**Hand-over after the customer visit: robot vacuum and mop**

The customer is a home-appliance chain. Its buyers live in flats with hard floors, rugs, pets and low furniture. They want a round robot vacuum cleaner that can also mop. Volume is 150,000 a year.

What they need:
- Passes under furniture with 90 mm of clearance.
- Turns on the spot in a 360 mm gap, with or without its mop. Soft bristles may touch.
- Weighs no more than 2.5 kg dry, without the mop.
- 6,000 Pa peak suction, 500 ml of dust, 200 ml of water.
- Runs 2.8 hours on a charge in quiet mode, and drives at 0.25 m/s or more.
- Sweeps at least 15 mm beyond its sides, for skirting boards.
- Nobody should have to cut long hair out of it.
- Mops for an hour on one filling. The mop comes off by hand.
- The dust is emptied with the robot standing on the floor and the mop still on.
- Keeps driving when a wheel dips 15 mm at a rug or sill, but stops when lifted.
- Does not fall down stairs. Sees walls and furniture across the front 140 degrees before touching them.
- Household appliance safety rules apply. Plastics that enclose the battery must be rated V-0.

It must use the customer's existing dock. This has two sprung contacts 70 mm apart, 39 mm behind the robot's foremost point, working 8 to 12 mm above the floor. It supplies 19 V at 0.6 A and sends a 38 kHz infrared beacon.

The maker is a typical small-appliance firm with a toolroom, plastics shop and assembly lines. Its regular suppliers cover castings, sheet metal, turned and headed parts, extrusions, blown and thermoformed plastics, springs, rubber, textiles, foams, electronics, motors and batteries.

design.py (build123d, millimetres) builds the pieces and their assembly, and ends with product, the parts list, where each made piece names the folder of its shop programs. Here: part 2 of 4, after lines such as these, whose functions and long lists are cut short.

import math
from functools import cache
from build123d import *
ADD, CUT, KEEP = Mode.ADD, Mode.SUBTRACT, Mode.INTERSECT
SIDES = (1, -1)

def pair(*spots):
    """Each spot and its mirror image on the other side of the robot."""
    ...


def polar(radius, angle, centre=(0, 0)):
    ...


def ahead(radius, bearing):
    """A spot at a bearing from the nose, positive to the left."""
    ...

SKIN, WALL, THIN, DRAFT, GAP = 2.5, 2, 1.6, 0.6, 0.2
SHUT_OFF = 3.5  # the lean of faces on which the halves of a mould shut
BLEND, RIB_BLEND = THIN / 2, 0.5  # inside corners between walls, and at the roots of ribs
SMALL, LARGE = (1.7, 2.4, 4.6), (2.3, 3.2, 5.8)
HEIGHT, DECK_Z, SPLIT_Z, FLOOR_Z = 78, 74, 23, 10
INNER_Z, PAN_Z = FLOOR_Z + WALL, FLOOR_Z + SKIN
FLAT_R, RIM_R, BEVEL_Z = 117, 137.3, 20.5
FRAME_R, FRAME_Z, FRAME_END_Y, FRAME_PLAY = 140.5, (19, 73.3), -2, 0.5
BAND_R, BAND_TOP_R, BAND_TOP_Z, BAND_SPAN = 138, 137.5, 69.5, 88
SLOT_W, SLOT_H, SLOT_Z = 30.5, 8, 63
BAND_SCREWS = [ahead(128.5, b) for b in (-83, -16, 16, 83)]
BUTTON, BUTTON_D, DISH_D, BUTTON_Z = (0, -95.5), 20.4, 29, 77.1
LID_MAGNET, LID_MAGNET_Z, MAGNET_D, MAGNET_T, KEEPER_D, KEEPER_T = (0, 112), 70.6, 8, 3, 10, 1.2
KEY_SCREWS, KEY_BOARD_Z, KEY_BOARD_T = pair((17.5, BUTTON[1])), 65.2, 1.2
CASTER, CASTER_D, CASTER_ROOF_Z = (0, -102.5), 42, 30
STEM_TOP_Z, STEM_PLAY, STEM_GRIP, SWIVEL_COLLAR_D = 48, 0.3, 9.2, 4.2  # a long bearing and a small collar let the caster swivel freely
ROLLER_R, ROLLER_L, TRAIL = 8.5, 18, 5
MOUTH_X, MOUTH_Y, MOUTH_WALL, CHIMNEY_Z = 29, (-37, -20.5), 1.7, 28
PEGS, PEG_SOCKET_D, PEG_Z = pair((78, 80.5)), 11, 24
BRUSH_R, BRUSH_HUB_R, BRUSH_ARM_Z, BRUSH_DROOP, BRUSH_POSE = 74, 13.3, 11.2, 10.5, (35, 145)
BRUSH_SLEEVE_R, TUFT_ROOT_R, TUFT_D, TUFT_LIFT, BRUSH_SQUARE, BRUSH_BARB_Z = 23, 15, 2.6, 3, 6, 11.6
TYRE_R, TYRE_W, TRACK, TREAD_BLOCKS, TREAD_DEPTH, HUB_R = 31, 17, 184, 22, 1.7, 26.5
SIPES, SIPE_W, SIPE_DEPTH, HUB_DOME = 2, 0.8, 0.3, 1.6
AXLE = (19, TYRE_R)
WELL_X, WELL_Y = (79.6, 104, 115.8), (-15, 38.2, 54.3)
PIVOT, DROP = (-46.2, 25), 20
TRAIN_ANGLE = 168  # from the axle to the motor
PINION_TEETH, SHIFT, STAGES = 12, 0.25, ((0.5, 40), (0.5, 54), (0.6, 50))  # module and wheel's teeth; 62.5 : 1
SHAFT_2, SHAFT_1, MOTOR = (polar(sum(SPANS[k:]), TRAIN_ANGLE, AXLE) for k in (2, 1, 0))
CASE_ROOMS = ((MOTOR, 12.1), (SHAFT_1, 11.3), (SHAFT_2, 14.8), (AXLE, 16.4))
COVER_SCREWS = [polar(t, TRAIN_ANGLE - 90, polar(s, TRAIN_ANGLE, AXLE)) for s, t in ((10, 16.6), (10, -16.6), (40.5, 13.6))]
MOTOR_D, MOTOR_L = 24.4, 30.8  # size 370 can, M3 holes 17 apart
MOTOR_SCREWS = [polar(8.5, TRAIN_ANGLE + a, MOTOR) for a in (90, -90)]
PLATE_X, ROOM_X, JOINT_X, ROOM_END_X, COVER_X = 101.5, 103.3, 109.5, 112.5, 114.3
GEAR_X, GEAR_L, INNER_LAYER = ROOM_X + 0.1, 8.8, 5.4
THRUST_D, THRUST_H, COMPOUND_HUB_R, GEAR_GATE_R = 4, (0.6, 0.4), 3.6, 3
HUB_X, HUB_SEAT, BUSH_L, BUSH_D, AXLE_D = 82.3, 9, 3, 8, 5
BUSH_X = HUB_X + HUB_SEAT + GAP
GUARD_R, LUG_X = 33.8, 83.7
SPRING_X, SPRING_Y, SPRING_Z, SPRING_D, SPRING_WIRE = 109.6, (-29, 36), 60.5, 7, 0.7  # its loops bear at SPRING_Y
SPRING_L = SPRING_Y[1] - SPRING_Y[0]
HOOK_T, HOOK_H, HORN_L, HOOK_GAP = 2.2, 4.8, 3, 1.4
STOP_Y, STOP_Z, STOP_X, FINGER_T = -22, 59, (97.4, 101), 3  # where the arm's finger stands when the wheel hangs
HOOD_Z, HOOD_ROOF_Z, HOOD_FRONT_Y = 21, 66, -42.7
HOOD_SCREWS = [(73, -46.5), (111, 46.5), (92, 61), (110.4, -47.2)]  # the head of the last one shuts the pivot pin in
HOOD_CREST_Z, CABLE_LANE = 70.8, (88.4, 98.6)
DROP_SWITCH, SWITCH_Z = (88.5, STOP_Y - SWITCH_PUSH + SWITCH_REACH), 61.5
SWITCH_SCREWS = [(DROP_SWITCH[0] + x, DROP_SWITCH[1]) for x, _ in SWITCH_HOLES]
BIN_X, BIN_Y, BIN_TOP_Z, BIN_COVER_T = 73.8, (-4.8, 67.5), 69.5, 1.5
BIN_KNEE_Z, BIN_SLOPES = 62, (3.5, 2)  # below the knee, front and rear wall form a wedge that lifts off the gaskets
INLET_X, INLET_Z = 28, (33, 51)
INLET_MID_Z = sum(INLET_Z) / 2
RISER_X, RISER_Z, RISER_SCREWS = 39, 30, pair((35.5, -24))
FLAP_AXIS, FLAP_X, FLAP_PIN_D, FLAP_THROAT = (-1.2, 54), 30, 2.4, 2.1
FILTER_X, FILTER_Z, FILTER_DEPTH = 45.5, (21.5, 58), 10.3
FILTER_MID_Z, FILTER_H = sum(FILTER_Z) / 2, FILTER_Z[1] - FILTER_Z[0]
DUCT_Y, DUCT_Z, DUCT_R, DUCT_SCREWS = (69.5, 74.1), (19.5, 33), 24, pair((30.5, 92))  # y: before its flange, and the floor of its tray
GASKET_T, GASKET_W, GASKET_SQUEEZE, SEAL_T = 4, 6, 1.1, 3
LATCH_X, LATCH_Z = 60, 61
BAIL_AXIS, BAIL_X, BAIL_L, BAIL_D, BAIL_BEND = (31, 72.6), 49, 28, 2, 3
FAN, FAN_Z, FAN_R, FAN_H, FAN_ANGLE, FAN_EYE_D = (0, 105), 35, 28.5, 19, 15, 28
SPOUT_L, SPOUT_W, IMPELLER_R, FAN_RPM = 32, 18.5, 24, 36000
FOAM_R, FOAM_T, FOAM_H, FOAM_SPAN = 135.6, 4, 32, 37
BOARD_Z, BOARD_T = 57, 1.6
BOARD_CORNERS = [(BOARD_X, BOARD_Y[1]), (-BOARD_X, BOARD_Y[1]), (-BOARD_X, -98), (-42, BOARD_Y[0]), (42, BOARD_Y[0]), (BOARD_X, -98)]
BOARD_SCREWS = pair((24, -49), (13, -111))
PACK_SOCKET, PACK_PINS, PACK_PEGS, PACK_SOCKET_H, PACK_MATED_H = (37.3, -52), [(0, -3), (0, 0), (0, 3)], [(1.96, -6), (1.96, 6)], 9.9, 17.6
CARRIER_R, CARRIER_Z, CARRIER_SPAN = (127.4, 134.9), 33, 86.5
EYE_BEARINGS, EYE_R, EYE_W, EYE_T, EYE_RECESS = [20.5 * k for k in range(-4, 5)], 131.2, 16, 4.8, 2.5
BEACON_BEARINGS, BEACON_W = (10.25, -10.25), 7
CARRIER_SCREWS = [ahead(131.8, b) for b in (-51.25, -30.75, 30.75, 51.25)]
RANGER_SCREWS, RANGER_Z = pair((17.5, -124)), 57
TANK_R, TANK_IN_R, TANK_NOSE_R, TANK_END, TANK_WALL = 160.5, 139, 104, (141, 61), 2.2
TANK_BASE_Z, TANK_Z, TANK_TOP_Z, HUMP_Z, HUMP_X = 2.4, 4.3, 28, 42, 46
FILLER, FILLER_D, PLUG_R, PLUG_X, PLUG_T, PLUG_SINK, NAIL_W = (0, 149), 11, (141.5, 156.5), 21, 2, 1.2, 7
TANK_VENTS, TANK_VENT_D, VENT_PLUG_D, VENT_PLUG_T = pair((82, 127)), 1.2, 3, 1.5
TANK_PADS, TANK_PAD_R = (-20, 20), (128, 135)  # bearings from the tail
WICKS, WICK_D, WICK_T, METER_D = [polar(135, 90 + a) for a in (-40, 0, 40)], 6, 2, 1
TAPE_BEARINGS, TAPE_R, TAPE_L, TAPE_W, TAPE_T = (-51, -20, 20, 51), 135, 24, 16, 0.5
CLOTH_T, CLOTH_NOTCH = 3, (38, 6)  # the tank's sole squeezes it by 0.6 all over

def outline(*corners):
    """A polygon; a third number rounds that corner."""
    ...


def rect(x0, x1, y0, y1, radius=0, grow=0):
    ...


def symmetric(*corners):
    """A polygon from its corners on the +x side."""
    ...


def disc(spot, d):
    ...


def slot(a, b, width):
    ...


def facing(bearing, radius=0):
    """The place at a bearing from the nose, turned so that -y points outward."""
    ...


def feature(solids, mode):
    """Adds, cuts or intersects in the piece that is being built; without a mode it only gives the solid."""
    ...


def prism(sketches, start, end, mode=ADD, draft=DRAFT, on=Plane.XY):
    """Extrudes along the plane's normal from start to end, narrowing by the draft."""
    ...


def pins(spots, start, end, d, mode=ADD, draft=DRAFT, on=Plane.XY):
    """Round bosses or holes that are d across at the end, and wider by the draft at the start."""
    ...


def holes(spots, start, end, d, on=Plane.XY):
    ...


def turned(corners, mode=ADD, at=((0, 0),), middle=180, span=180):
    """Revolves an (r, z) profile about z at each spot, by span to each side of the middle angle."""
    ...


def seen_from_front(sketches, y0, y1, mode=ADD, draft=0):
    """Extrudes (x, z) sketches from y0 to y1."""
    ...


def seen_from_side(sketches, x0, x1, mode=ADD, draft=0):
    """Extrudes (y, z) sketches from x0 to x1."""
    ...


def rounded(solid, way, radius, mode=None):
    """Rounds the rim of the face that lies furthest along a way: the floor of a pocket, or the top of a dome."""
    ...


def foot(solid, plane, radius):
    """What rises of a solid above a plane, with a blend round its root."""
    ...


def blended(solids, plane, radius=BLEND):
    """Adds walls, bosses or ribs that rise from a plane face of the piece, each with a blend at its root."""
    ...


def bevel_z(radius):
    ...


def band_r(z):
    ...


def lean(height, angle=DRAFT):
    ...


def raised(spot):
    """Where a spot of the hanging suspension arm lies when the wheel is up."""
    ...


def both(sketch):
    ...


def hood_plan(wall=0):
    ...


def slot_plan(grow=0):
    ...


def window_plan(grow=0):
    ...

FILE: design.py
@cache
def make_sensor_band():
    with BuildPart() as band:
        turned([(BAND_R - 2.8, SPLIT_Z), (BAND_R, SPLIT_Z), (BAND_TOP_R, BAND_TOP_Z), (BAND_TOP_R - 1.8, BAND_TOP_Z)], middle=270, span=90)
        end_y = -BAND_R * math.cos(math.radians(BAND_SPAN))
        seen_from_side(outline((end_y, SPLIT_Z), (5, SPLIT_Z), (5, BAND_TOP_Z), (end_y - 0.8, BAND_TOP_Z)), -150, 150, CUT)
        seen_from_front(window_plan(GAP), -130, -145, CUT)
        # Lugs for the screws
        lug = outline((-3.5, -7.5), (3.5, -7.5), (3.5, 3.2, 3), (-3.5, 3.2, 3))
        prism([Pos(x, y) * Rot(0, 0, math.degrees(math.atan2(x, -y))) * lug for x, y in BAND_SCREWS], SPLIT_Z, SPLIT_Z + WALL, draft=0)
        holes(BAND_SCREWS, SPLIT_Z, SPLIT_Z + WALL, SMALL[1])
    return band.part


@cache
def make_ranger_window():
    low, high = SLOT_Z - SLOT_H, BAND_TOP_Z + 1
    with BuildPart() as window:
        turned([(band_r(low) - 1.5, low), (band_r(low), low), (band_r(high), high), (band_r(high) - 1.5, high)], middle=270, span=12)
        seen_from_front(window_plan(), -130, -145, KEEP)
        # A dark collar lines the slot
        collar = seen_from_front(slot_plan(-0.1) - slot_plan(-1.35), 2 - BAND_R, -FRAME_R, None, DRAFT)
        ring = turned([(band_r(SLOT_Z) - 0.7, low), (FRAME_R - 0.9, low), (FRAME_R - 0.9, high), (band_r(SLOT_Z) - 0.7, high)], None, middle=270, span=12)
        add(collar & ring)
    return window.part


def eye_plan(width, grow=0):
    return rect(-width / 2, width / 2, -EYE_T / 2, EYE_T / 2, grow=grow)


@cache
def make_sensor_carrier():
    """A curved shelf with a cup for each sensor and two posts for the ranger."""
    (inner, outer), shelf, cup = CARRIER_R, CARRIER_Z + WALL, CARRIER_Z + WALL + 3
    seats = [(facing(b, EYE_R), EYE_W) for b in EYE_BEARINGS] + [(facing(b, EYE_R), BEACON_W) for b in BEACON_BEARINGS]
    pegs = [ahead(EYE_R, b) for b in (*EYE_BEARINGS, *BEACON_BEARINGS)]
    with BuildPart() as carrier:
        turned([(inner, CARRIER_Z), (outer, CARRIER_Z), (outer - 0.05, shelf), (inner + 1.4, shelf, BLEND), (inner + 1.3, shelf + 7), (inner + 0.15, shelf + 7)], middle=270, span=CARRIER_SPAN)
        for s in SIDES:
            end = outline((0, 0), (0, -200), (s * 40, -200), (s * 40, 0))
            feature([Rot(0, 0, s * (CARRIER_SPAN - 0.1)) * prism(end, shelf + 8, CARRIER_Z - 1, None, 1.5)], CUT)
        # The cups' walls are blended at the root; each sensor stands above the blend, on a boss round its peg
        for place, w in seats:
            walls = prism(eye_plan(w, 1.1), CARRIER_Z, cup, None)
            ends = foot(walls, Plane.XY.offset(shelf), RIB_BLEND) & prism(eye_plan(w + 4, 0.6), CARRIER_Z, cup, None, 0)
            add([place * walls, place * ends])
            rounded(prism(place * eye_plan(w, 0.04), cup, shelf - RIB_BLEND, None), (0, 0, -1), RIB_BLEND, CUT)
        pins(pegs, shelf - 2 * RIB_BLEND, shelf, SMALL[1] + 1.2)
        pins(RANGER_SCREWS, CARRIER_Z, RANGER_Z, SMALL[2])
        prism([rect(x - 1.2, x + 1.2, y, y - 3.2) for x, y in RANGER_SCREWS], CARRIER_Z, shelf + 7)
        holes(RANGER_SCREWS, RANGER_Z, RANGER_Z - 5.5, SMALL[0])
        pins(RANGER_SCREWS, CARRIER_Z, RANGER_Z - 7.5, 2.1, CUT)
        holes(CARRIER_SCREWS + pegs, CARRIER_Z, shelf, SMALL[1])
    return carrier.part


# ---------------------------------------------------------------- water tank

def tank_plan(inset=0):
    """All that lies behind the tank's two chamfered ends."""
    x, y = TANK_END[0] - inset * 0.4, TANK_END[1] + inset
    return symmetric((x, y), (x + 30, y + 30), (x + 30, 200))


def tank_body(inset=0):
    """The tank's outside, or with an inset the room for the water."""
    outer, inner, nose, under = TANK_R - inset, TANK_IN_R + inset, TANK_NOSE_R + inset, FLOOR_Z - 0.4 - inset

    knee = bevel_z(inner) - 0.5 - 1.13 * inset

    def ring(top):
        return [(nose, TANK_Z), (outer, TANK_Z), (outer - 2 * lean(top - TANK_Z), top, inset / 2 or 3.2), (inner + lean(top - knee), top, inset / 2 or 2.6),
                (inner, knee, TANK_WALL / 2 + inset), (FLAT_R + 0.2 + inset / 4, under), (nose + 0.1, under, inset / 2)]

    hump = symmetric((HUMP_X + 20 - inset, 0), (HUMP_X + 20 - inset, TANK_TOP_Z - 4.5 - inset), (HUMP_X + 7 - inset * 0.7, TANK_TOP_Z - inset * 0.8, 6 + inset),
                     (HUMP_X - inset * 0.6, HUMP_Z - inset + 0.02, 6 - inset))
    with BuildPart() as body:
        turned(ring(HUMP_Z - inset), middle=90, span=90)
        low = turned(ring(TANK_TOP_Z - inset), None, middle=90, span=90)
        seen_from_front(hump, 0, 200, KEEP)
        feature([low], ADD)
        prism(tank_plan(inset), TANK_Z, HUMP_Z + 1, KEEP, 1)
        if inset:
            ends = faces().filter_by(lambda face: face.geom_type == GeomType.PLANE and face.normal_at().Y < -0.5)
            fillet([edge for face in ends for edge in face.edges() if (edge @ 0.5).Z > TANK_Z + 0.1], BLEND)
    return body.part


def plug_plan(grow=0, nail=0):
    """The filler plug's cap; its recess is longer on one side, for a fingernail."""
    with BuildSketch() as sketch:
        Circle(PLUG_R[1] + grow)
        Circle(PLUG_R[0] - grow, mode=CUT)
        add(rect(-PLUG_X - grow, PLUG_X + grow + nail, 0, TANK_R), mode=KEEP)
        fillet(vertices(), 2 + grow)
    return sketch.sketch


@cache
def make_tank():
    near, far = TANK_PAD_R
    with BuildPart() as tank:
        add(tank_body())
        pins(PEGS, FLOOR_Z - 1, PEG_Z - 0.1, PEG_SOCKET_D - 0.8)
        # Two pads bear on the chassis, so that the robot's weight presses the cloth
        for bearing in TANK_PADS:
            turned([(near, bevel_z(near)), (far, bevel_z(far)), (far, bevel_z(far) - 1), (near, bevel_z(near) - 1)], middle=90 + bearing, span=1.5)
        room = tank_body(TANK_WALL) - prism(rect(-PLUG_X - WALL, PLUG_X + NAIL_W + WALL, 0, TANK_R), HUMP_Z, HUMP_Z - TANK_WALL - PLUG_SINK, None, 0)
        add(room, mode=CUT)
        prism(plug_plan(0.3, NAIL_W), HUMP_Z, HUMP_Z - PLUG_SINK, CUT, 0)
        pins(PEGS, TANK_Z, PEG_Z - 4.7, 6.6, CUT)
        holes(PEGS, PEG_Z, PEG_Z - MAGNET_T, MAGNET_D + 0.2)
        holes([FILLER], HUMP_Z, HUMP_Z - 4, FILLER_D)
        holes(TANK_VENTS, TANK_TOP_Z, TANK_TOP_Z - 3, TANK_VENT_D)
        holes(TANK_VENTS, TANK_TOP_Z, TANK_TOP_Z - VENT_PLUG_T, VENT_PLUG_D - 0.08)
    return tank.part


def crescent(inset=0):
    with BuildSketch() as sketch:
        Circle(TANK_R - inset)
        Circle(TANK_NOSE_R + inset, mode=CUT)
        add(tank_plan(inset), mode=KEEP)
    return sketch.sketch


def tape_plan(grow=0):
    return rect(-TAPE_L / 2, TAPE_L / 2, -TAPE_W / 2, TAPE_W / 2, 2, grow)


@cache
def make_tank_base():
    tapes, wick_top = [facing(180 + b, TAPE_R) for b in TAPE_BEARINGS], TANK_BASE_Z + WICK_T
    with BuildPart() as base:
        prism(crescent(), TANK_BASE_Z, TANK_Z, draft=0)
        # A tongue locates the tank for welding
        prism(crescent(TANK_WALL + 0.15) - crescent(TANK_WALL + 1.25), TANK_Z, TANK_Z + 1.2, draft=0)
        # Tapes and wicks lie flush in pockets of the sole; a fine hole feeds each wick
        prism([place * tape_plan(WALL) for place in tapes], TANK_Z, TANK_Z + 2 * TAPE_T, draft=0)
        prism([place * tape_plan(GAP) for place in tapes], TANK_BASE_Z, TANK_BASE_Z + 2 * TAPE_T, CUT, 0)
        pins(WICKS, TANK_Z, wick_top + 1.2, WICK_D + 2.6, draft=0)
        holes(WICKS, TANK_BASE_Z, wick_top, WICK_D - 0.5)
        holes(WICKS, wick_top, wick_top + 1.2, METER_D)
    return base.part


@cache
def make_filler_plug():
    with BuildPart() as plug:
        prism(Pos(-FILLER[0], -FILLER[1]) * plug_plan(), 0, PLUG_T, draft=8)
        turned([(FILLER_D / 2 - 1.6, 0), (FILLER_D / 2 + 0.25, 0), (FILLER_D / 2 + 0.25, -3.5), (FILLER_D / 2 - 0.5, -5), (FILLER_D / 2 - 1.5, -5)])
    return plug.part


@cache
def make_wick():
    with BuildPart() as wick:
        pins([(0, 0)], 0, WICK_T, WICK_D, draft=0)
    return wick.part


@cache
def make_mop_cloth():
    width, depth = CLOTH_NOTCH
    with BuildPart() as cloth:
        with BuildSketch():
            add(crescent(-1.5))
            fillet(vertices(), 5)
            add(rect(-width / 2, width / 2, TANK_R - depth, TANK_R + 10, 3), mode=CUT)
        extrude(amount=CLOTH_T)
    return cloth.part


# ---------------------------------------------------------------- wheel modules, drawn for the left side

YZ = Plane.YZ


def teeth(module, count, shift, backlash=0.0, half_pitch=False):
    """An involute spur outline at 20 degrees; a tooth lies on +x, or a gap with half_pitch."""
    pressure, pitch = math.radians(20), module * count / 2
    base, tip, root = pitch * math.cos(pressure), pitch + module * (0.9 + shift), pitch - module * (1.2 - shift)

    def half_angle(r):
        at = math.acos(min(base / r, 1))
        thick = module * (math.pi / 2 + 2 * shift * math.tan(pressure)) - backlash
        return math.degrees(thick / (2 * pitch) + math.tan(pressure) - pressure - math.tan(at) + at)

    start, step, edges = max(base, root), 360 / count, []
    flank = (start, (start + tip) / 2, tip)
    for k in range(count):
        mid = (k + half_pitch / 2) * step
        for way in SIDES:
            edges.append(Edge.make_three_point_arc(*[polar(r, mid + way * half_angle(r)) for r in flank]))
            if start > root:
                edges.append(Edge.make_line(*[polar(r, mid + way * half_angle(start)) for r in (root, start)]))
        edges.append(Edge.make_three_point_arc(*[polar(tip, mid + way * half_angle(tip)) for way in (-1, 0, 1)]))
        edges.append(Edge.make_three_point_arc(*[polar(root, mid + a) for a in (half_angle(start), step / 2, step - half_angle(start))]))
    return Face(Wire(edges))


def pinion_teeth(stage):
    return teeth(STAGES[stage][0], PINION_TEETH, SHIFT, half_pitch=True)


def wheel_teeth(stage):
    return teeth(*STAGES[stage], -SHIFT, backlash=0.1)


def web_recess(inner, outer, face, depth):
    turned([(inner, face), (outer, face), (outer - 0.1, face + depth), (inner + 0.1, face + depth)], CUT)


@cache
def make_motor_pinion():
    with BuildPart() as pinion:
        prism(pinion_teeth(0), 0.3, INNER_LAYER - 0.4, draft=0)
        holes([(0, 0)], 0, INNER_LAYER, 1.94)
    return pinion.part


@cache
def make_first_gear():
    with BuildPart() as gear:
        prism(wheel_teeth(0), THRUST_H[0], INNER_LAYER - 1, draft=0)
        web_recess(COMPOUND_HUB_R, 7.8, THRUST_H[0], 1.8)
        prism(pinion_teeth(1), INNER_LAYER - 1, GEAR_L, draft=0)
        holes([(0, 0)], 0, GEAR_L, 2.1)
    return gear.part


@cache
def make_second_gear():
    with BuildPart() as gear:
        prism(wheel_teeth(1), INNER_LAYER, GEAR_L - THRUST_H[1], draft=0)
        web_recess(COMPOUND_HUB_R, 11.3, GEAR_L - THRUST_H[1], -1.4)
        prism(pinion_teeth(2), 0, INNER_LAYER, draft=0)
        holes([(0, 0)], 0, GEAR_L, 2.1)
    return gear.part


GEAR_SEAT_D, HUB_SEAT_D, GEAR_HUB_R, AXLE_HEAD_R = AXLE_D + 0.5, AXLE_D - 0.5, 4.5, 3.25  # the head leaves the hub's rim free for the gate


@cache
def make_axle_gear():
    with BuildPart() as gear:
        prism(wheel_teeth(2), 0.4, INNER_LAYER - 0.4, draft=0)
        web_recess(GEAR_HUB_R, 12.4, 0.4, 1.3)
        web_recess(GEAR_HUB_R, 12.4, INNER_LAYER - 0.4, -1.3)
        pins([(0, 0)], 0, INNER_LAYER, 2 * GEAR_HUB_R, draft=0)
        holes([(0, 0)], 0, INNER_LAYER, GEAR_SEAT_D - 0.08)
    return gear.part


def axle_profile():
    """From the hub's end: knurled seat, journal, knurled gear seat and head."""
    hub, journal, seat, gear = HUB_SEAT_D / 2, AXLE_D / 2 - 0.025, GEAR_SEAT_D / 2, GEAR_X - HUB_X
    head = gear + INNER_LAYER
    return [(0, 0), (hub - 0.3, 0), (hub, 0.5), (hub, HUB_SEAT), (journal, HUB_SEAT + 0.4), (journal, gear), (seat, gear + 0.5), (seat, head),
            (AXLE_HEAD_R, head), (AXLE_HEAD_R, head + 1.1), (AXLE_HEAD_R - 0.3, head + 1.4), (0, head + 1.4)]


@cache
def make_axle():
    with BuildPart() as axle:
        turned(axle_profile())
    return axle.part


@cache
def make_axle_bush():
    with BuildPart() as bush:
        r, edge = BUSH_D / 2, 0.25
        turned([(AXLE_D / 2, 0), (r - 0.5, 0), (r - 0.15, edge), (r, edge), (r, BUSH_L - edge), (r - 0.15, BUSH_L - edge), (r - 0.5, BUSH_L), (AXLE_D / 2, BUSH_L)])
    return bush.part


HUB_FLANGE = TRACK / 2 - TYRE_W / 2 - HUB_X


def tyre_keys(grow=0):
    return [Rot(0, 0, 60 * k) * rect(HUB_R - 1, HUB_R + 0.9, -1.2, 1.2, grow=grow) for k in range(6)]


@cache
def make_wheel_hub():
    """Its closed face is domed. The axle is pressed home against the floor of the blind bore."""
    end, rim, boss = HUB_FLANGE + TYRE_W, HUB_R + 1.3, HUB_SEAT_D / 2 + 2.4
    with BuildPart() as hub:
        with BuildSketch(Plane.XZ):
            with BuildLine():
                TangentArc((0, -HUB_DOME), (rim - 0.5, 0), tangent=(1, 0))
                Polyline((rim - 0.5, 0), (rim, 0.5), (rim, HUB_FLANGE), (HUB_R + 0.1, HUB_FLANGE), (HUB_R - 0.1, end), (HUB_R - 1.6, end), (HUB_R - 1.8, WALL - 0.3),
                         (boss + 0.1, WALL - HUB_DOME), (boss, HUB_SEAT), (0, HUB_SEAT), (0, -HUB_DOME))
            make_face()
        revolve(axis=Axis.Z)
        prism(tyre_keys(), HUB_FLANGE, end - 4)
        prism([Rot(0, 0, 60 * k) * rect(boss - 0.5, HUB_R - 1.3, -0.7, 0.7) for k in range(6)], 0.2, HUB_SEAT - 1.5)
        holes([(0, 0)], 0, HUB_SEAT, HUB_SEAT_D - 0.08)
        pins([(0, 0)], HUB_SEAT, HUB_SEAT - 0.4, HUB_SEAT_D - 0.08, CUT, 30)
    return hub.part


@cache
def make_tyre():
    """Two staggered rows of siped blocks; it is stretched onto the hub's keys."""
    base, step = TYRE_R - TREAD_DEPTH, 360 / TREAD_BLOCKS
    half_block = step * 0.24
    sipe = outline((TYRE_R - SIPE_DEPTH, 0), (TYRE_R + SIPE_DEPTH, -SIPE_W), (TYRE_R + SIPE_DEPTH, SIPE_W))
    sipes = [Rot(0, 0, half_block * (2 * (k + 1) / (SIPES + 1) - 1)) * sipe for k in range(SIPES)]
    with BuildPart() as tyre:
        turned([(HUB_R - 0.4, 0), (base, 0, 0.5), (base, TYRE_W, 0.5), (HUB_R - 0.4, TYRE_W)])
        for row, (z0, z1) in enumerate(((0.5, TYRE_W / 2), (TYRE_W / 2, TYRE_W - 0.5))):
            block = turned([(base - 0.3, z0), (TYRE_R, z0), (TYRE_R, z1), (base - 0.3, z1)], None, middle=0, span=half_block) - prism(sipes, z0, z1, None, 0)
            with PolarLocations(0, TREAD_BLOCKS, row * step / 2):
                add(block)
        prism(tyre_keys(), 0, TYRE_W - 3.9, CUT, 0)
    return tyre.part


def case_room(floor, rim):
    for spot, r in CASE_ROOMS:
        rounded(pins([spot], rim, floor, 2 * r, None, on=YZ), (floor - rim, 0, 0), BLEND, CUT)


def guard_plan(radius, end):
    """A sector of the wheel guard, from behind the axle over the top to an angle near the motor."""
    return disc(AXLE, 2 * radius) & outline(AXLE, polar(60, 0, AXLE), polar(90, 90, AXLE), polar(60, end, AXLE))


def wheel_guard():
    """The back plate's outer part and the rim that wraps the tyre."""
    inner, plate, depth = GUARD_R - THIN, ROOM_X - PLATE_X, PLATE_X - HUB_X - 0.5
    section = [(0, 0), (inner, 0, BLEND), (inner + lean(depth), -depth), (GUARD_R - lean(depth), -depth), (GUARD_R, 0), (GUARD_R - 0.05, plate, THIN), (0, plate)]
    dish = across(1, PLATE_X, AXLE, 270) * turned(section, None)
    return [dish & seen_from_side(guard_plan(GUARD_R + 1, end), PLATE_X, x, None, DRAFT) for end, x in ((TRAIN_ANGLE, JOINT_X), (TRAIN_ANGLE - 14, HUB_X))]


def finger_plan():
    """When the wheel hangs, this finger stands upright against the hood's stop and presses the switch."""
    return outline(*map(raised, ((STOP_Y, MOTOR[1]), (STOP_Y, STOP_Z), (STOP_Y - FINGER_T, STOP_Z), (STOP_Y - FINGER_T, MOTOR[1]))))


HOOK_POST_Y, HOOK_TOP_Z = SPRING_Y[0] - 2 * HOOK_GAP, SPRING_Z + HOOK_H / 2


def under_hook(mode=None):
    """The free room inboard of the arm's hook."""
    return seen_from_side(rect(HOOK_POST_Y - 0.2, SPRING_Y[0] + HORN_L + 1, HOOK_TOP_Z - HOOK_H - 0.5, HOOK_TOP_Z + 1, grow=0.35), PLATE_X, SPRING_X - HOOK_T / 2, mode, SHUT_OFF)

@cache
def make_left_arm():
    seat_r, seat_end = MOTOR_D / 2 + 0.15, 86
    # The spring's loop drops into this hook from above; the nose on its horn keeps it there as the arm swings
    half, floor, back = HOOK_H / 2, -SPRING_WIRE / 2, -2 * HOOK_GAP
    hook = outline((back - 2.7, -half), (HORN_L, -half, 0.8), (HORN_L, half, 1.5), (-HOOK_GAP, half), (-HOOK_GAP, half - 1), (0, -floor), (0, floor), (back, floor, 0.5), (back, half), (back - 2.7, half))
    with BuildPart() as arm:
        # Gear case, blended into the back plate that carries guard, spring hook and pivot
        case = [pins([spot], PLATE_X, JOINT_X, 2 * (r + THIN), None, on=YZ) for spot, r in CASE_ROOMS]
        add(case + wheel_guard())
        flat = seen_from_side(guard_plan(GUARD_R - WALL, TRAIN_ANGLE), PLATE_X, JOINT_X, None, DRAFT)
        for drum in case[2:]:
            add(foot(drum, YZ.offset(ROOM_X), BLEND) & flat)
        seen_from_side(slot(MOTOR, PIVOT, 7.4), PLATE_X, ROOM_X)
        seen_from_side(rect(HOOK_POST_Y - 3, HOOK_POST_Y, MOTOR[1], HOOK_TOP_Z + GAP), PLATE_X, JOINT_X - GAP, draft=DRAFT)
        seen_from_side(Pos(SPRING_Y[0], SPRING_Z) * hook, SPRING_X - HOOK_T / 2, SPRING_X + HOOK_T / 2)
        under_hook(CUT)
        case_room(ROOM_X, JOINT_X)
        pins(COVER_SCREWS, PLATE_X, JOINT_X, SMALL[2] + 0.4, on=YZ)
        # Inboard: axle boss, motor seat, pivot lug, stop finger and stop pad
        blended(pins([AXLE], PLATE_X, BUSH_X, BUSH_D + 3.4, None, on=YZ), -YZ.offset(PLATE_X))
        pins([MOTOR], PLATE_X, seat_end, 2 * seat_r + 3.3, on=YZ)
        pins([PIVOT], PLATE_X, LUG_X, 6.9, on=YZ)
        seen_from_side(slot(PIVOT, MOTOR, 2.4), PLATE_X, seat_end + 1, draft=DRAFT)
        seen_from_side(finger_plan(), PLATE_X, seat_end + 0.5, draft=DRAFT)
        seen_from_side(rect(AXLE[0] - 3, AXLE[0] + 3, AXLE[1] + GUARD_R - 1.8, HOOD_ROOF_Z), ROOM_X, PLATE_X - 1.2)
        pins([SHAFT_2], PLATE_X, PLATE_X - 1.2, 5, on=YZ)
        pins([SHAFT_1], ROOM_X, ROOM_X + THRUST_H[0], THRUST_D, on=YZ)
        rounded(pins([MOTOR], seat_end, PLATE_X, 2 * seat_r, None, on=YZ), (1, 0, 0), BLEND, CUT)
        # Bores
        for mouth, way in ((BUSH_X, 1), (ROOM_X, -1)):
            pins([AXLE], mouth, mouth + way * BUSH_L, BUSH_D - 0.1, CUT, on=YZ)
            pins([AXLE], mouth, mouth + way * 0.5, BUSH_D - 0.06, CUT, 30, YZ)
        pins([AXLE], ROOM_X, BUSH_X, BUSH_D - 1.2, CUT, on=YZ)
        for end in (LUG_X, ROOM_X):
            pins([PIVOT], end, (LUG_X + ROOM_X) / 2, 3.12, CUT, on=YZ)
        holes([MOTOR], PLATE_X, ROOM_X, 6.6, YZ)
        holes(MOTOR_SCREWS, PLATE_X, ROOM_X, 3.3, YZ)
        # The gear pins are shut in between these seats and those of the cover
        holes([SHAFT_1], PLATE_X, ROOM_X + THRUST_H[0], 1.97, YZ)
        holes([SHAFT_2], PLATE_X + 0.1, ROOM_X, 1.97, YZ)
        pins(COVER_SCREWS, JOINT_X, JOINT_X - 5.3, SMALL[0] - 0.05, CUT, on=YZ)
    return arm.part


COVER_SCREW_X = JOINT_X + 1.8


@cache
def make_left_gear_cover():
    with BuildPart() as cover:
        for spot, r in CASE_ROOMS:
            pins([spot], JOINT_X, COVER_X, 2 * (r + THIN) - 0.1, on=YZ)
        case_room(ROOM_END_X, JOINT_X)
        pins(COVER_SCREWS, JOINT_X, COVER_X, 7, on=YZ)
        pins([SHAFT_1, SHAFT_2], COVER_X, COVER_X + 0.6, 5, draft=0, on=YZ)
        pins([SHAFT_2], ROOM_END_X, ROOM_END_X - THRUST_H[1], THRUST_D, on=YZ)
        holes([SHAFT_1, SHAFT_2], ROOM_END_X - THRUST_H[1], PLATE_X + 12.2, 2.05, YZ)
        holes(COVER_SCREWS, COVER_X, COVER_SCREW_X, 4.8, YZ)
        holes(COVER_SCREWS, COVER_SCREW_X, JOINT_X, SMALL[1], YZ)
    return cover.part


def hood_body(wall, mode=None):
    """The hood's outside with its wall, or without it the room inside."""
    top, rear = HOOD_ROOF_Z + 1.1 * wall, WELL_Y[2] + wall
    back = outline((-60, 0), (rear + 6, 0), (rear + 6, 30), (rear - 3, top, 22 + wall), (-60, top))
    body = (prism(hood_plan(wall), HOOD_Z, top + 1, None) & seen_from_side(back, 70, 125, None)).solid()
    eaves = [edge for edge in body.edges() if (edge @ 0.5).Z > top - 0.01 and edge.length > 50]
    return feature([body.fillet(0.6 + 0.9 * wall, eaves)], mode)


def hood_notches():
    """Ways through the wall for the motor, whose sides and outer face lean, and for the pivot lug, between the cheeks."""
    low, top, half, face = HOOD_Z - 1, HOOD_ROOF_Z - 1.5, 14.5, WELL_X[0] - THIN
    spread = lean(top - low, SHUT_OFF)
    motor = seen_from_side(Pos(-25, 0) * symmetric((half + spread, low), (half, top, 3)), face - spread, WELL_X[0] + 1, None)
    wedge = seen_from_front(outline((face - spread, low), (LUG_X, low), (LUG_X, top + 1), (face, top + 1), (face, top)), HOOD_FRONT_Y - 1, 0, None)
    lug = outline((LUG_X - 0.4, low), (ROOM_X + 0.4, low), (ROOM_X + 0.15, CHEEK_TOP_Z), (LUG_X - 0.15, CHEEK_TOP_Z))
    return [motor & wedge, seen_from_front(lug, HOOD_FRONT_Y + 1, HOOD_FRONT_Y - 9, None) & cheek_room()]


def cheek_room():
    """The pivot's cheeks lean at the front, and a gusset runs up from each into the hood's wall."""
    low, knee, nose, back = HOOD_Z - 1, CHEEK_KNEE_Z, PIVOT[0] - 3.4, HOOD_FRONT_Y + 2
    side = outline((nose - lean(knee - low, SHUT_OFF), low), (nose, knee), (HOOD_FRONT_Y - THIN - GAP, CHEEK_TOP_Z), (back, CHEEK_TOP_Z), (back, low))
    return seen_from_side(side, 70, 125, None)


CHEEK_W, CHEEK_KNEE_Z, CHEEK_TOP_Z = 4, PIVOT[1] + 4, 38
PIVOT_PIN_X = LUG_X - 0.2 - CHEEK_W


def hood_pin_holes(mode=None):
    """The seats of the pivot pin."""
    return pins([PIVOT], PIVOT_PIN_X, 140, 3.08, mode, 0, YZ)


SPRING_SLOT_X = SPRING_X - SPRING_D / 2 - 0.5, SPRING_X + SPRING_D / 2 + 0.5


def spring_way(mode=None):
    """The slot in the roof through which the spring is hooked on, and the notch for its rear loop."""
    opening = prism(rect(*SPRING_SLOT_X, HOOK_POST_Y - 2, WELL_Y[1] + 4, 1.5, 0.4), HOOD_CREST_Z, HOOK_TOP_Z, None, SHUT_OFF)
    floor = SPRING_Z - SPRING_WIRE / 2
    blade = Pos(SPRING_X, 0) * symmetric((HOOK_T / 2, floor), (HOOK_T / 2 + lean(HOOK_TOP_Z - floor, SHUT_OFF), HOOK_TOP_Z))
    notch = prism(rect(*SPRING_SLOT_X, SPRING_Y[1], SPRING_Y[1] + HOOK_GAP), HOOK_TOP_Z, floor, None) & seen_from_front(blade, 0, WELL_Y[1], None)
    return feature([opening, notch], mode)


@cache
def make_left_hood():
    stop_x = sum(STOP_X) / 2
    anchors = [(WELL_X[0] - 1, PIVOT[0] + 2), (WELL_X[1] + 1, WELL_Y[1] + 1), (HOOD_SCREWS[2][0], WELL_Y[2] - 1), (HOOD_SCREWS[3][0], HOOD_FRONT_Y)]
    with BuildPart() as hood:
        hood_body(THIN, ADD)
        prism([slot(a, b, 8) for a, b in zip(HOOD_SCREWS, anchors)], HOOD_Z, HOOD_Z + WALL, draft=0)
        cheeks = ((PIVOT_PIN_X - 1.2, LUG_X + GAP), (ROOM_X - GAP, ROOM_X + 0.4 + CHEEK_W))
        gussets = ((LUG_X - THIN, LUG_X + GAP), (ROOM_X - GAP, ROOM_X + THIN))
        for spans, top in ((cheeks, CHEEK_KNEE_Z), (gussets, CHEEK_TOP_Z)):
            add([prism(rect(*span, PIVOT[0] - 5, HOOD_FRONT_Y - 0.5), HOOD_Z, top, None) & cheek_room() for span in spans])
        hood_body(0, CUT)
        feature(hood_notches(), CUT)
        # Under the roof: the down stop, the bosses of the switch, a beam beside the slot and the spring's rear hook
        prism([rect(*STOP_X, STOP_Y - lean(HOOD_ROOF_Z - STOP_Z), STOP_Y + WALL), rect(stop_x - 0.8, stop_x + 0.8, STOP_Y + 1, STOP_Y + 7)], HOOD_ROOF_Z, STOP_Z - 2.5)
        pins(SWITCH_SCREWS, HOOD_ROOF_Z, SWITCH_Z, SMALL[2] - 0.2)
        holes(SWITCH_SCREWS, SWITCH_Z, HOOD_ROOF_Z + 0.5, 1.55)
        prism(rect(WELL_X[1] + 0.1, SPRING_SLOT_X[0] + 0.3, STOP_Y + 8, WELL_Y[1] + 1.5), HOOD_ROOF_Z + 0.3, HOOK_TOP_Z - HOOK_H)
        prism(rect(SPRING_X - HOOK_T / 2, SPRING_X + HOOK_T / 2, SPRING_Y[1] - HORN_L, WELL_Y[1] + 1), HOOK_TOP_Z, HOOK_TOP_Z - HOOK_H)
        spring_way(CUT)
        # On the roof: ribs that guide cables
        prism([rect(x - 0.6, x + 0.6, y, y + 6) for x in CABLE_LANE for y in (0, 20)], HOOD_ROOF_Z + 1, HOOD_CREST_Z)
        holes(HOOD_SCREWS, HOOD_Z, HOOD_Z + WALL, SMALL[1])
        hood_pin_holes(CUT)
    return hood.part


def mirrored(part):
    with BuildPart() as twin:
        mirror(part, about=Plane.YZ)
    return twin.part


@cache
def make_right_arm():
    return mirrored(make_left_arm())


@cache
def make_right_gear_cover():
    return mirrored(make_left_gear_cover())


@cache
def make_right_hood():
    return mirrored(make_left_hood())


@cache
def make_wheel_spring():
    """It presses the tyre down with 3.5 N, where the robot without its tank puts 5.5 N on the arm."""
    with BuildPart() as spring:
        pins([(0, 0)], 0, SPRING_L, SPRING_D, draft=0)
        holes([(0, 0)], 0, SPRING_L, SPRING_D - 2 * SPRING_WIRE)
    return spring.part


# ---------------------------------------------------------------- caster and side brushes

CUP_R, CUP_Z, CUP_RIM_Z, CASTER_AXLE_L = 19.4, 6, 27, 24
STEM_L = STEM_TOP_Z + STEM_PLAY - CASTER_ROOF_Z + STEM_GRIP
AXLE_THROAT, JAW_Y, JAW_Z, JAW_ROOT, JAW_TIP, JAW_SLIT = 2.6, TRAIL - 1.45, 14, 2, 1, 1.15  # the sprung jaws at the roller's axle taper from root to tip


def roller_pocket(grow=0):
    return rect(-ROLLER_L / 2 - 0.4, ROLLER_L / 2 + 0.4, TRAIL - ROLLER_R - 0.8, TRAIL + ROLLER_R + 0.8, 3.5, grow)


def jaw_window(wall=0):
    """The room round the front jaw at one end of the roller's axle."""
    return rect(ROLLER_L / 2, CASTER_AXLE_L / 2 + 0.3, JAW_Y - JAW_ROOT - JAW_SLIT, JAW_Y + JAW_SLIT, grow=wall)


def caster_jaw():
    """It springs aside to let the axle in or out; the solid rear jaw takes the bumps."""
    side = outline((JAW_Y - JAW_TIP, CUP_Z), (TRAIL, CUP_Z), (JAW_Y, ROLLER_R + 0.3), (JAW_Y + lean(JAW_Z - ROLLER_R), JAW_Z), (JAW_Y - JAW_ROOT, JAW_Z))
    return prism(rect(ROLLER_L / 2, CASTER_AXLE_L / 2 + 0.3 - JAW_SLIT, -CUP_R, CUP_R), JAW_Z, CUP_Z, None) & seen_from_side(side, 0, CUP_R, None)


@cache
def make_caster_cup():
    roof = 2 * ROLLER_R + 0.9
    outer = [(0, CUP_Z), (CUP_R - 4.5, CUP_Z, 1), (CUP_R - 0.2, 13, 3), (CUP_R, CUP_RIM_Z), (0, CUP_RIM_Z)]
    with BuildPart() as cup:
        turned(outer)
        room = turned([(0, CUP_Z + THIN), (CUP_R - 5.4, CUP_Z + THIN), (CUP_R - 1.8, 13.5), (CUP_R - THIN, CUP_RIM_Z), (0, CUP_RIM_Z)], None)
        keep = [prism(roller_pocket(THIN), CUP_Z, roof + THIN, None), prism(rect(-CUP_R, CUP_R, TRAIL - 3, TRAIL + 3), CUP_Z, ROLLER_R + 3.2, None),
                prism(rect(-13, 13, TRAIL + 4, CUP_R), CUP_Z, roof + THIN, None), *prism(both(jaw_window(THIN)), CUP_Z, JAW_Z + THIN, None)]
        feature(list((room - keep).solids()), CUT)
        pins([(0, 0)], roof + 1, CASTER_ROOF_Z - 1, 6.6)
        pins([(0, 0)], CASTER_ROOF_Z - 1, CASTER_ROOF_Z, SWIVEL_COLLAR_D, draft=45)
        prism(both(jaw_window()), CUP_Z - 0.1, JAW_Z, CUT)
        jaw = caster_jaw()
        add([jaw, jaw.mirror(Plane.YZ)])
        prism(roller_pocket(), CUP_Z - 0.1, roof, CUT)
        # The axle snaps past a throat
        throat = Pos(TRAIL, 0) * symmetric((1.9, CUP_Z - 0.1), (AXLE_THROAT / 2, ROLLER_R - 0.9), (AXLE_THROAT / 2, ROLLER_R))
        seen_from_side(throat + disc((TRAIL, ROLLER_R), 3), -CASTER_AXLE_L / 2 - 0.2, CASTER_AXLE_L / 2 + 0.2, CUT)
        # The stem is pressed home against the floor of its hole, which sets the end play
        holes([(0, 0)], CASTER_ROOF_Z, CASTER_ROOF_Z - STEM_GRIP, 2.92)
    return cup.part


@cache
def make_caster_roller():
    half = ROLLER_L / 2
    with BuildPart() as roller:
        with BuildSketch(Plane.XZ):
            with BuildLine():
                ThreePointArc((ROLLER_R - 1.9, -half), (ROLLER_R, 0), (ROLLER_R - 1.9, half))
                Polyline((ROLLER_R - 1.9, half), (1.66, half), (1.56, 0), (1.66, -half), (ROLLER_R - 1.9, -half))
            make_face()
        revolve(axis=Axis.Z)
        for s in SIDES:
            web_recess(3.1, ROLLER_R - 3.1, s * half, -s * (half - 1))
    return roller.part


def stem_profile():
    return [(0, -STEM_L), (1.2, -STEM_L), (1.5, 0.5 - STEM_L), (1.5, 0), (3, 0), (3, 0.9), (2.7, 1.2), (0, 1.2)]


@cache
def make_caster_stem():
    with BuildPart() as stem:
        turned(stem_profile())
    return stem.part


def brush_arm(k):
    """The plane across arm k of a brush; the arm's line starts on the brush's axis and slopes to the floor."""
    return Plane(Rot(0, 0, 120 * k) * Pos(0, 0, BRUSH_ARM_Z) * Rot(0, 90 + BRUSH_DROOP, 0))


@cache
def make_brush_hub():
    r, low, top = BRUSH_HUB_R, 6.6, 14.6
    with BuildPart() as hub:
        turned([(0, low - 0.8), (r - 0.2, low, 1.5), (r, 8.8), (r - 0.2, top + 1.5), (r - 1.7, top + 1.5), (r - 1.9, low + 2), (5.9, low + 2), (5.8, top), (0, top)])
        for k in range(3):
            pins([(0, 0)], r - 1, BRUSH_SLEEVE_R, TUFT_D + 1.6, draft=1.5, on=brush_arm(k))
            holes([(0, 0)], TUFT_ROOT_R, BRUSH_SLEEVE_R, TUFT_D, brush_arm(k))
        half = BRUSH_SQUARE / 2 + 0.05
        prism(rect(-half, half, -half, half), top, low + 2.4, CUT, 0)
        prism(rect(-half - 0.45, half + 0.45, -1.7, 1.7), BRUSH_BARB_Z, low + 2.4, CUT, 0)
    return hub.part


# ---------------------------------------------------------------- bin and air path

def bin_walls(z):
    """Where the bin's front and rear wall stand at a height."""
    above, below = BIN_TOP_Z - max(z, BIN_KNEE_Z), max(BIN_KNEE_Z - z, 0)
    return [y + way * (lean(above) + lean(below, slope)) for y, way, slope in zip(BIN_Y, SIDES, BIN_SLOPES)]


def bin_plan(grow=0, z=BIN_TOP_Z):
    half = BIN_X - lean(BIN_TOP_Z - z)
    return rect(-half, half, *bin_walls(z), 5, grow)


def bin_body(levels, mode):
    """Runs straight from each level's outline to the next; a level is its height and how far it is grown."""
    loft([Plane.XY.offset(z) * bin_plan(grow, z) for z, grow in levels], ruled=True, mode=mode)


HOLDER_FLANGE, HOLDER_WALL, HOLDER_BLEND, BEAD_L = 1.2, 1.4, 0.6, 20
# The flanges of riser and fan duct lie parallel to the bin's walls; their normals point at the bin
INLET_FACE = Plane((0, bin_walls(INLET_MID_Z)[0], INLET_MID_Z), x_dir=(1, 0, 0), z_dir=(0, *polar(1, BIN_SLOPES[0]))).offset(GASKET_SQUEEZE - GASKET_T)
FILTER_SEAT = Plane((0, bin_walls(FILTER_MID_Z)[1], FILTER_MID_Z), x_dir=(1, 0, 0), z_dir=(0, *polar(1, 180 - BIN_SLOPES[1])))
OUTLET_FACE = FILTER_SEAT.offset(GASKET_SQUEEZE - GASKET_T - HOLDER_FLANGE)


def layer(face, start, end, mode=None):
    """All that lies between two distances from a sloping face."""
    return prism(rect(-200, 200, -200, 200), start, end, mode, 0, face)


def inlet_plan(grow=0):
    return rect(-INLET_X, INLET_X, *INLET_Z, 3, grow)


def filter_plan(grow=0):
    """The filter holder's outline about its own middle."""
    return rect(-FILTER_X, FILTER_X, -FILTER_H / 2, FILTER_H / 2, 3.5, grow)


def bin_windows(mode=None):
    """The inlet, whose top edge is a 30 degree ramp for the gasket, and the opening for the filter, with a lead-in."""
    wall, top = bin_walls(INLET_Z[1])[0], INLET_Z[1]
    end = bin_walls(INLET_Z[0])[0] + THIN + 0.1
    ramp = outline((wall - 20, 0), (end, 0), (end, top - 2.2), (wall + 1.3, top - 2.2), (wall, top), (wall - 20, top))
    inlet = seen_from_front(inlet_plan(), wall - 20, end, None) & seen_from_side(ramp, -BIN_X, BIN_X, None)
    outlet = seen_from_front(Pos(0, FILTER_MID_Z) * filter_plan(), BIN_Y[1] + 20, BIN_Y[1] - 4, None)
    lead_in = prism(filter_plan(0.5), 0, 0.7, None, 45, FILTER_SEAT) + prism(filter_plan(0.5), -20, 0, None, 0, FILTER_SEAT)
    return feature([inlet.solid(), (outlet + lead_in).solid()], mode)


def latch_plans(inner, outer, half):
    """A strip outside the bin's wall at each of the four latches."""
    return [rect(x - half, x + half, y + way * inner, y + way * outer) for x in (LATCH_X, -LATCH_X) for y, way in zip(BIN_Y, (-1, 1))]


def flap_seat():
    """A bearing whose throat the flap's pin snaps through, and the slits on both sides of its jaw, which let it give."""
    bore, throat = FLAP_PIN_D + GAP, FLAP_THROAT / 2
    mouth = symmetric((0.45, -4.5), (0.5, 0), (throat, 0), (throat, 1.2), (bore / 2, 2), (bore / 2, 3))
    return Pos(*FLAP_AXIS) * (mouth + disc((0, 0), bore)), Pos(*FLAP_AXIS) * outline((2.6, -7), (3.7, -7), (3.8, 3), (2.5, 3))


@cache
def make_bin():
    (axis_y, axis_z), floor = FLAP_AXIS, PAN_Z + THIN
    with BuildPart() as dust_bin:
        # A chamfer at its foot leads it into the well
        bin_body([(BIN_TOP_Z, 0), (BIN_KNEE_Z, 0), (PAN_Z + 1.2, 0), (PAN_Z, -1.2)], ADD)
        prism(latch_plans(-1, 0.8, 3), BIN_TOP_Z, LATCH_Z)
        bin_body([(BIN_TOP_Z, -THIN), (BIN_KNEE_Z, -THIN), (floor, -THIN)], CUT)
        fillet(edges().filter_by_position(Axis.Z, floor - 0.01, floor + 0.01), BLEND)
        # Two ribs carry the flap, and keep it when the cover is off
        ribs = prism(both(rect(FLAP_X + 0.4, FLAP_X + 2.8, BIN_Y[0], axis_y + 5.4)), floor - 0.5, axis_z + 2, None, 0.5)
        inside = layer(INLET_FACE, GASKET_T - GASKET_SQUEEZE + THIN / 2, 20)
        add([rib & inside for rib in ribs])
        fillet(edges(Select.NEW).filter_by_position(Axis.Z, floor + 5, axis_z), RIB_BLEND)
        for s in SIDES:
            seen_from_side(list(flap_seat()), s * FLAP_X, s * (FLAP_X + 3.2), CUT)
        bin_windows(CUT)
    return dust_bin.part


COVER_TOP_Z = BIN_TOP_Z + BIN_COVER_T
BAIL_EAR_X = BAIL_X + BAIL_BEND + 0.3


def latch_windows(mode=None):
    """A window over each barb; it widens upward on its three open sides."""
    low = LATCH_Z - 0.1
    spread = lean(COVER_TOP_Z - low, SHUT_OFF)
    ends = zip(latch_plans(0.1, 1.2, 2.5), latch_plans(0.1 - spread, 1.3, 2.5 + spread))
    return feature([Solid.make_loft([(Pos(0, 0, low) * tip).wire(), (Pos(0, 0, COVER_TOP_Z) * root).wire()], ruled=True) for tip, root in ends], mode)


def bail_holes(mode=None):
    return feature([pins([BAIL_AXIS], s * (BAIL_EAR_X - 0.5), s * (BIN_X + 20), BAIL_D + 0.3, None, 0, YZ) for s in SIDES], mode)


@cache
def make_bin_cover():
    with BuildPart() as cover:
        prism([bin_plan(), *latch_plans(-1, 2.3, 4.5)], BIN_TOP_Z, COVER_TOP_Z, draft=0)
        prism(bin_plan(-THIN - 0.15) - bin_plan(-THIN - 1.35), BIN_TOP_Z, BIN_TOP_Z - 2.5, draft=0)
        # Four latches, each a tab with a barb that leads in at 30 degrees; two thumbs lift a pair to open it
        prism(latch_plans(1, 2.3, 4.5), BIN_TOP_Z, LATCH_Z - 2, draft=0.5)
        for y, way in zip(BIN_Y, (-1, 1)):
            barb = outline(*[(y + way * out, LATCH_Z - down) for out, down in ((0.2, 0.1), (1.5, 0.1), (1.5, 2), (1.05, 2), (0.2, 0.5))])
            for x in (LATCH_X, -LATCH_X):
                seen_from_side(barb, x - 2.4, x + 2.4)
        latch_windows(CUT)
        # Ears and rest of the bail
        ear = Pos(BAIL_AXIS[0], 0) * symmetric((4.5, COVER_TOP_Z), (2, BAIL_AXIS[1] + 2.7, 1.8))
        for s in SIDES:
            seen_from_side(ear, s * BAIL_EAR_X, s * (BAIL_EAR_X + 2.4))
        prism([rect(x - 2, x + 2, y - 2, y + 2) for x, y in pair((30, BAIL_AXIS[0] + BAIL_L), (30, BAIL_AXIS[0] - BAIL_L))], COVER_TOP_Z, BAIL_AXIS[1] - BAIL_D / 2, draft=0)
        bail_holes(CUT)
    return cover.part


BAIL_END_X = BAIL_EAR_X + 5.5


@cache
def make_bin_bail():
    """Hard-drawn wire, sprung into its ears."""
    with BuildPart() as bail:
        with BuildLine():
            FilletPolyline((-BAIL_END_X, 0), (-BAIL_X, 0), (-BAIL_X, BAIL_L), (BAIL_X, BAIL_L), (BAIL_X, 0), (BAIL_END_X, 0), radius=BAIL_BEND)
        with BuildSketch(YZ.offset(-BAIL_END_X)):
            Circle(BAIL_D / 2)
        sweep()
    return bail.part


@cache
def make_inlet_flap():
    """Hangs from its pins, and keeps the dust in when the fan stops."""
    with BuildPart() as flap:
        seen_from_front(rect(-FLAP_X, FLAP_X, INLET_Z[0] - FLAP_AXIS[1] - 2, 0), -1.2, 0)
        pins([(0, 0)], -FLAP_X - 3, FLAP_X + 3, FLAP_PIN_D, draft=0, on=YZ)
    return flap.part


@cache
def make_filter_holder():
    """Its flange lies on the bin's rear wall; z points into the bin."""
    half, lip = FILTER_H / 2, 3.5
    with BuildPart() as holder:
        prism(filter_plan(lip), -HOLDER_FLANGE, 0, draft=0)
        rounded(prism(filter_plan(-0.1), 0, FILTER_DEPTH, None), (0, 0, 1), HOLDER_BLEND + 1.2, ADD)
        fillet(faces().filter_by(Plane.XY).sort_by(Axis.Z)[1].inner_wires()[0].edges(), HOLDER_BLEND)
        # On each long side: a lead-in past the gasket, and a bead behind the bin's wall whose 40 degree ramp lets go
        for s in SIDES:
            seen_from_side(outline((s * (half + lip), -0.4), (s * (half + lip - 0.8), -HOLDER_FLANGE), (s * (half + lip), -HOLDER_FLANGE)), -60, 60, CUT)
            bead = [(s * (half + out), THIN + z) for out, z in ((-0.6, 0.05), (-0.05, 0.05), (0.45, 0.65), (0.45, 1.1), (-0.6, 3))]
            seen_from_side(outline(*bead), -BEAD_L / 2, BEAD_L / 2)
        rounded(prism(filter_plan(-HOLDER_WALL), -HOLDER_FLANGE, FILTER_DEPTH - 1.2, None), (0, 0, 1), HOLDER_BLEND, CUT)
        prism([rect(x - 13.2, x + 13.2, lip - half, half - lip, 2) for x in (-28.6, 0, 28.6)], FILTER_DEPTH - 2, FILTER_DEPTH, CUT, 0)
    return holder.part


RISER_END_Y, SHELF_Y = BIN_Y[0], -6.5


def riser_room(wall=0):
    (front, _), (low, high) = MOUTH_Y, INLET_Z
    side = outline((front - wall, 0), (10, 0), (10, high + 10), (front + 22 - 1.3 * wall, high + 10), (front - wall, high - 16 + wall * 0.35))
    room = (prism(inlet_plan(1 + wall), -RISER_END_Y, -front + wall, None, DRAFT, Plane.XZ) & seen_from_side(side, -40, 40, None)).solid()
    end, slope = room.faces().sort_by(lambda face: face.normal_at().Y)[:2]
    return room if wall else room.fillet(BLEND, end.edges() + slope.edges())


def riser_openings(mode=None):
    """The throat and the screw holes."""
    throat = prism(rect(-INLET_X + 2, INLET_X - 2, MOUTH_Y[0] + 0.6, MOUTH_Y[1] - 0.2, 2), 0, INLET_Z[0] - 0.5, None, 0)
    return feature([throat, *pins(RISER_SCREWS, 0, RISER_Z + 3, SMALL[1], None, 0)], mode)


@cache
def make_riser():
    """Turns the air from the chimney back into the bin."""
    with BuildPart() as riser:
        flange = seen_from_front(rect(-RISER_X, RISER_X, INLET_Z[0] - GASKET_W - 1, INLET_Z[1] + GASKET_W + 1, 2), RISER_END_Y, RISER_END_Y - 6, None)
        add(flange & layer(INLET_FACE, -THIN, 1))
        shelf = seen_from_front(rect(-RISER_X + 1, RISER_X - 1, RISER_Z - 0.15, RISER_Z + 2.2), SHELF_Y, MOUTH_Y[0] - THIN, None, DRAFT)
        body = (riser_room(THIN) + shelf).solid()
        grooves = [edge for edge in body.edges() if edge.length > 20 and abs((edge @ 0.5).Z - RISER_Z - 2) < 0.5 and INLET_X < abs((edge @ 0.5).X) < INLET_X + 2]
        blended(body.fillet(BLEND, grooves), -INLET_FACE.offset(-THIN))
        layer(INLET_FACE, 0, 10, CUT)
        add(riser_room(), mode=CUT)
        riser_openings(CUT)
    return riser.part


def gasket(plan):
    with BuildPart() as frame:
        prism(plan(GASKET_W) - plan(0), 0, GASKET_T, draft=0)
    return frame.part


def outlet_plan(grow=0):
    """Its gasket covers the filter's frame as well as the holder's flange."""
    return filter_plan(grow - 2.8)


@cache
def make_chimney_gasket():
    front, rear = MOUTH_Y
    with BuildPart() as frame:
        prism(rect(-MOUTH_X - 3, MOUTH_X + 3, front - THIN - 0.1, rear + 3.5, 1), 0, SEAL_T, draft=0)
        prism(rect(1.5 - MOUTH_X, MOUTH_X - 1.5, front + 1.4, rear - 1, 2), 0, SEAL_T, CUT, 0)
    return frame.part


@cache
def make_inlet_gasket():
    return gasket(lambda grow: Pos(0, -INLET_MID_Z) * inlet_plan(grow))


@cache
def make_outlet_gasket():
    return gasket(outlet_plan)


def plenum(inset=0):
    """The low passage that ends under the fan's eye."""
    r, (low, high) = DUCT_R - inset, DUCT_Z
    start, end = DUCT_Y[0], FAN[1] + r
    plan = symmetric((r + 14, start), (r + 13.5, start + 8.6), (r + 0.5, start + 17.6 - inset / 2, 6 + inset), (r - 0.3, end, r - 1))
    side = outline((start, low - 0.3 + inset), (end, low + 0.3 + inset), (end, high - 0.3 - inset), (start, high + 0.3 - inset))
    body = (prism(plan, 0, 60, None, 0) & seen_from_side(side, -60, 60, None)).solid()
    rims = [edge for face in body.faces() if abs(face.normal_at().Z) > 0.9 for edge in face.edges() if (edge @ 0.5).Y > start + 1]
    return body.fillet(BLEND + THIN - inset, rims)


def duct_openings(mode=None):
    """The fan's eye and the screw holes."""
    return feature([pins([FAN], DUCT_Z[1] - 3, 90, FAN_EYE_D + 1, None, 0), *pins(DUCT_SCREWS, DUCT_Z[0] - 1, 90, SMALL[1], None, 0)], mode)


@cache
def make_fan_duct():
    (start, floor), centred = DUCT_Y, Pos(0, FILTER_MID_Z)
    with BuildPart() as duct:
        add(seen_from_front(centred * outlet_plan(GASKET_W + 0.3), start, floor, None) & layer(OUTLET_FACE, -THIN, 1))
        blended(rounded(seen_from_front(centred * outlet_plan(THIN), start, floor + THIN, None, 1), (0, 1, 0), 1.4), -OUTLET_FACE.offset(-THIN))
        add(plenum())
        add(foot(plenum(), Plane.ZX.offset(floor + THIN), BLEND) & seen_from_front(centred * outlet_plan(), floor, floor + THIN + 1, None, 1))
        ear_x, ear_y = (v + 3.5 for v in DUCT_SCREWS[0])
        seen_from_front(rect(-ear_x, ear_x, DUCT_Z[0] - 0.2, DUCT_Z[0] + 2.2), start + 1.5, ear_y, draft=DRAFT)
        layer(OUTLET_FACE, 0, 10, CUT)
        rounded(seen_from_front(centred * outlet_plan(), start, floor, None, 1), (0, 1, 0), RIB_BLEND, CUT)
        add(plenum(THIN), mode=CUT)
        duct_openings(CUT)
    return duct.part


@cache
def make_fan_seal():
    with BuildPart() as seal:
        turned([(FAN_EYE_D / 2 + 1, 0), (DUCT_R - 3, 0), (DUCT_R - 3, SEAL_T), (FAN_EYE_D / 2 + 1, SEAL_T)])
    return seal.part


def fan_place():
    return Pos(*FAN, FAN_Z) * Rot(0, 0, FAN_ANGLE)


def spout_plan(grow=0):
    """The fan's outlet, seen along its flow."""
    return rect(-FAN_R, SPOUT_W - FAN_R, 0, FAN_H, 2.5, grow)


def exhaust_flare(wall, mode=None):
    """In the fan's own frame: a sleeve on the spout, then a flare to the wall."""
    start, neck, end = SPOUT_L - 3, SPOUT_L, 125
    mouth = rect(-FAN_R - 19, 108, -8, FAN_H + 10, 2.5, wall)
    with BuildPart() as flare:
        prism(spout_plan(wall), neck, start, draft=DRAFT if wall > GAP else 0, on=YZ)
        loft([YZ.offset(neck) * spout_plan(wall), YZ.offset(end) * mouth])
    return feature([flare.part.solid()], mode)


def inside_foam():
    """In the fan's own frame: all that lies within the exhaust foam."""
    return fan_place().inverse() * pins([(0, 0)], 0, HEIGHT, 2 * (FOAM_R - FOAM_T), None, 0)


@cache
def make_exhaust_duct():
    # It blows through the left vent field only, and the right one airs the body
    with BuildPart() as duct:
        exhaust_flare(1.8, ADD)
        feature([inside_foam()], KEEP)
        exhaust_flare(0.15, CUT)
    return duct.part


@cache
def make_exhaust_foam():
    """A flat pad, bent to the wall."""
    with BuildPart() as foam:
        turned([(FOAM_R - FOAM_T, -FOAM_H / 2), (FOAM_R, -FOAM_H / 2), (FOAM_R, FOAM_H / 2), (FOAM_R - FOAM_T, FOAM_H / 2)], middle=90, span=FOAM_SPAN / 2)
    return foam.part


PACK_PAD = (60, 28, 2)


@cache
def make_battery_pad():
    length, width, thick = PACK_PAD
    with BuildPart() as pad:
        prism(rect(-length / 2, length / 2, -width / 2, width / 2, 2), 0, thick, draft=0)
    return pad.part


# ---------------------------------------------------------------- boards

@cache
def make_main_board():
    with BuildPart() as board:
        prism(outline(*BOARD_CORNERS), 0, BOARD_T, draft=0)
        holes(BOARD_SCREWS, 0, BOARD_T, SMALL[1])
        for spots, d in ((PACK_PINS, 1.02), (PACK_PEGS, 1.27)):
            holes([(PACK_SOCKET[0] + x, PACK_SOCKET[1] + y) for x, y in spots], 0, BOARD_T, d)
    return board.part


KEY_BOARD = (-22, 22, -11, 17)


@cache
def make_button_board():
    with BuildPart() as board:
        prism(rect(*KEY_BOARD), 0, KEY_BOARD_T, draft=0)
        holes([(x, y - BUTTON[1]) for x, y in KEY_SCREWS], 0, KEY_BOARD_T, SMALL[1])
    return board.part


# ---------------------------------------------------------------- bought parts

def cross_recess(top, size):
    prism([rect(-size / 2, size / 2, -0.3, 0.3), rect(-0.3, 0.3, -size / 2, size / 2)], top, top - size * 0.4, CUT, 0)


@cache
def pan_screw(d, length, head_d, head_h, point=True):
    tip = [(0.1 * d, -length), (d / 2, 0.8 * d - length)] if point else [(0.4 * d, -length), (d / 2, 0.4 - length)]
    with BuildPart() as screw:
        turned([(0, -length), *tip, (d / 2, 0), (head_d / 2, 0), (head_d / 2, head_h, head_h * 0.5), (0, head_h)])
        cross_recess(head_h, d)
    return screw.part


def make_small_screw():
    return pan_screw(2.2, 6.5, 4.2, 1.8)


def make_switch_screw():
    return pan_screw(2, 10, 3.8, 1.66)


def make_long_screw():
    return pan_screw(2.9, 9.5, 5.5, 2.4)


def make_motor_screw():
    return pan_screw(3, 5, 5.6, 2.4, False)
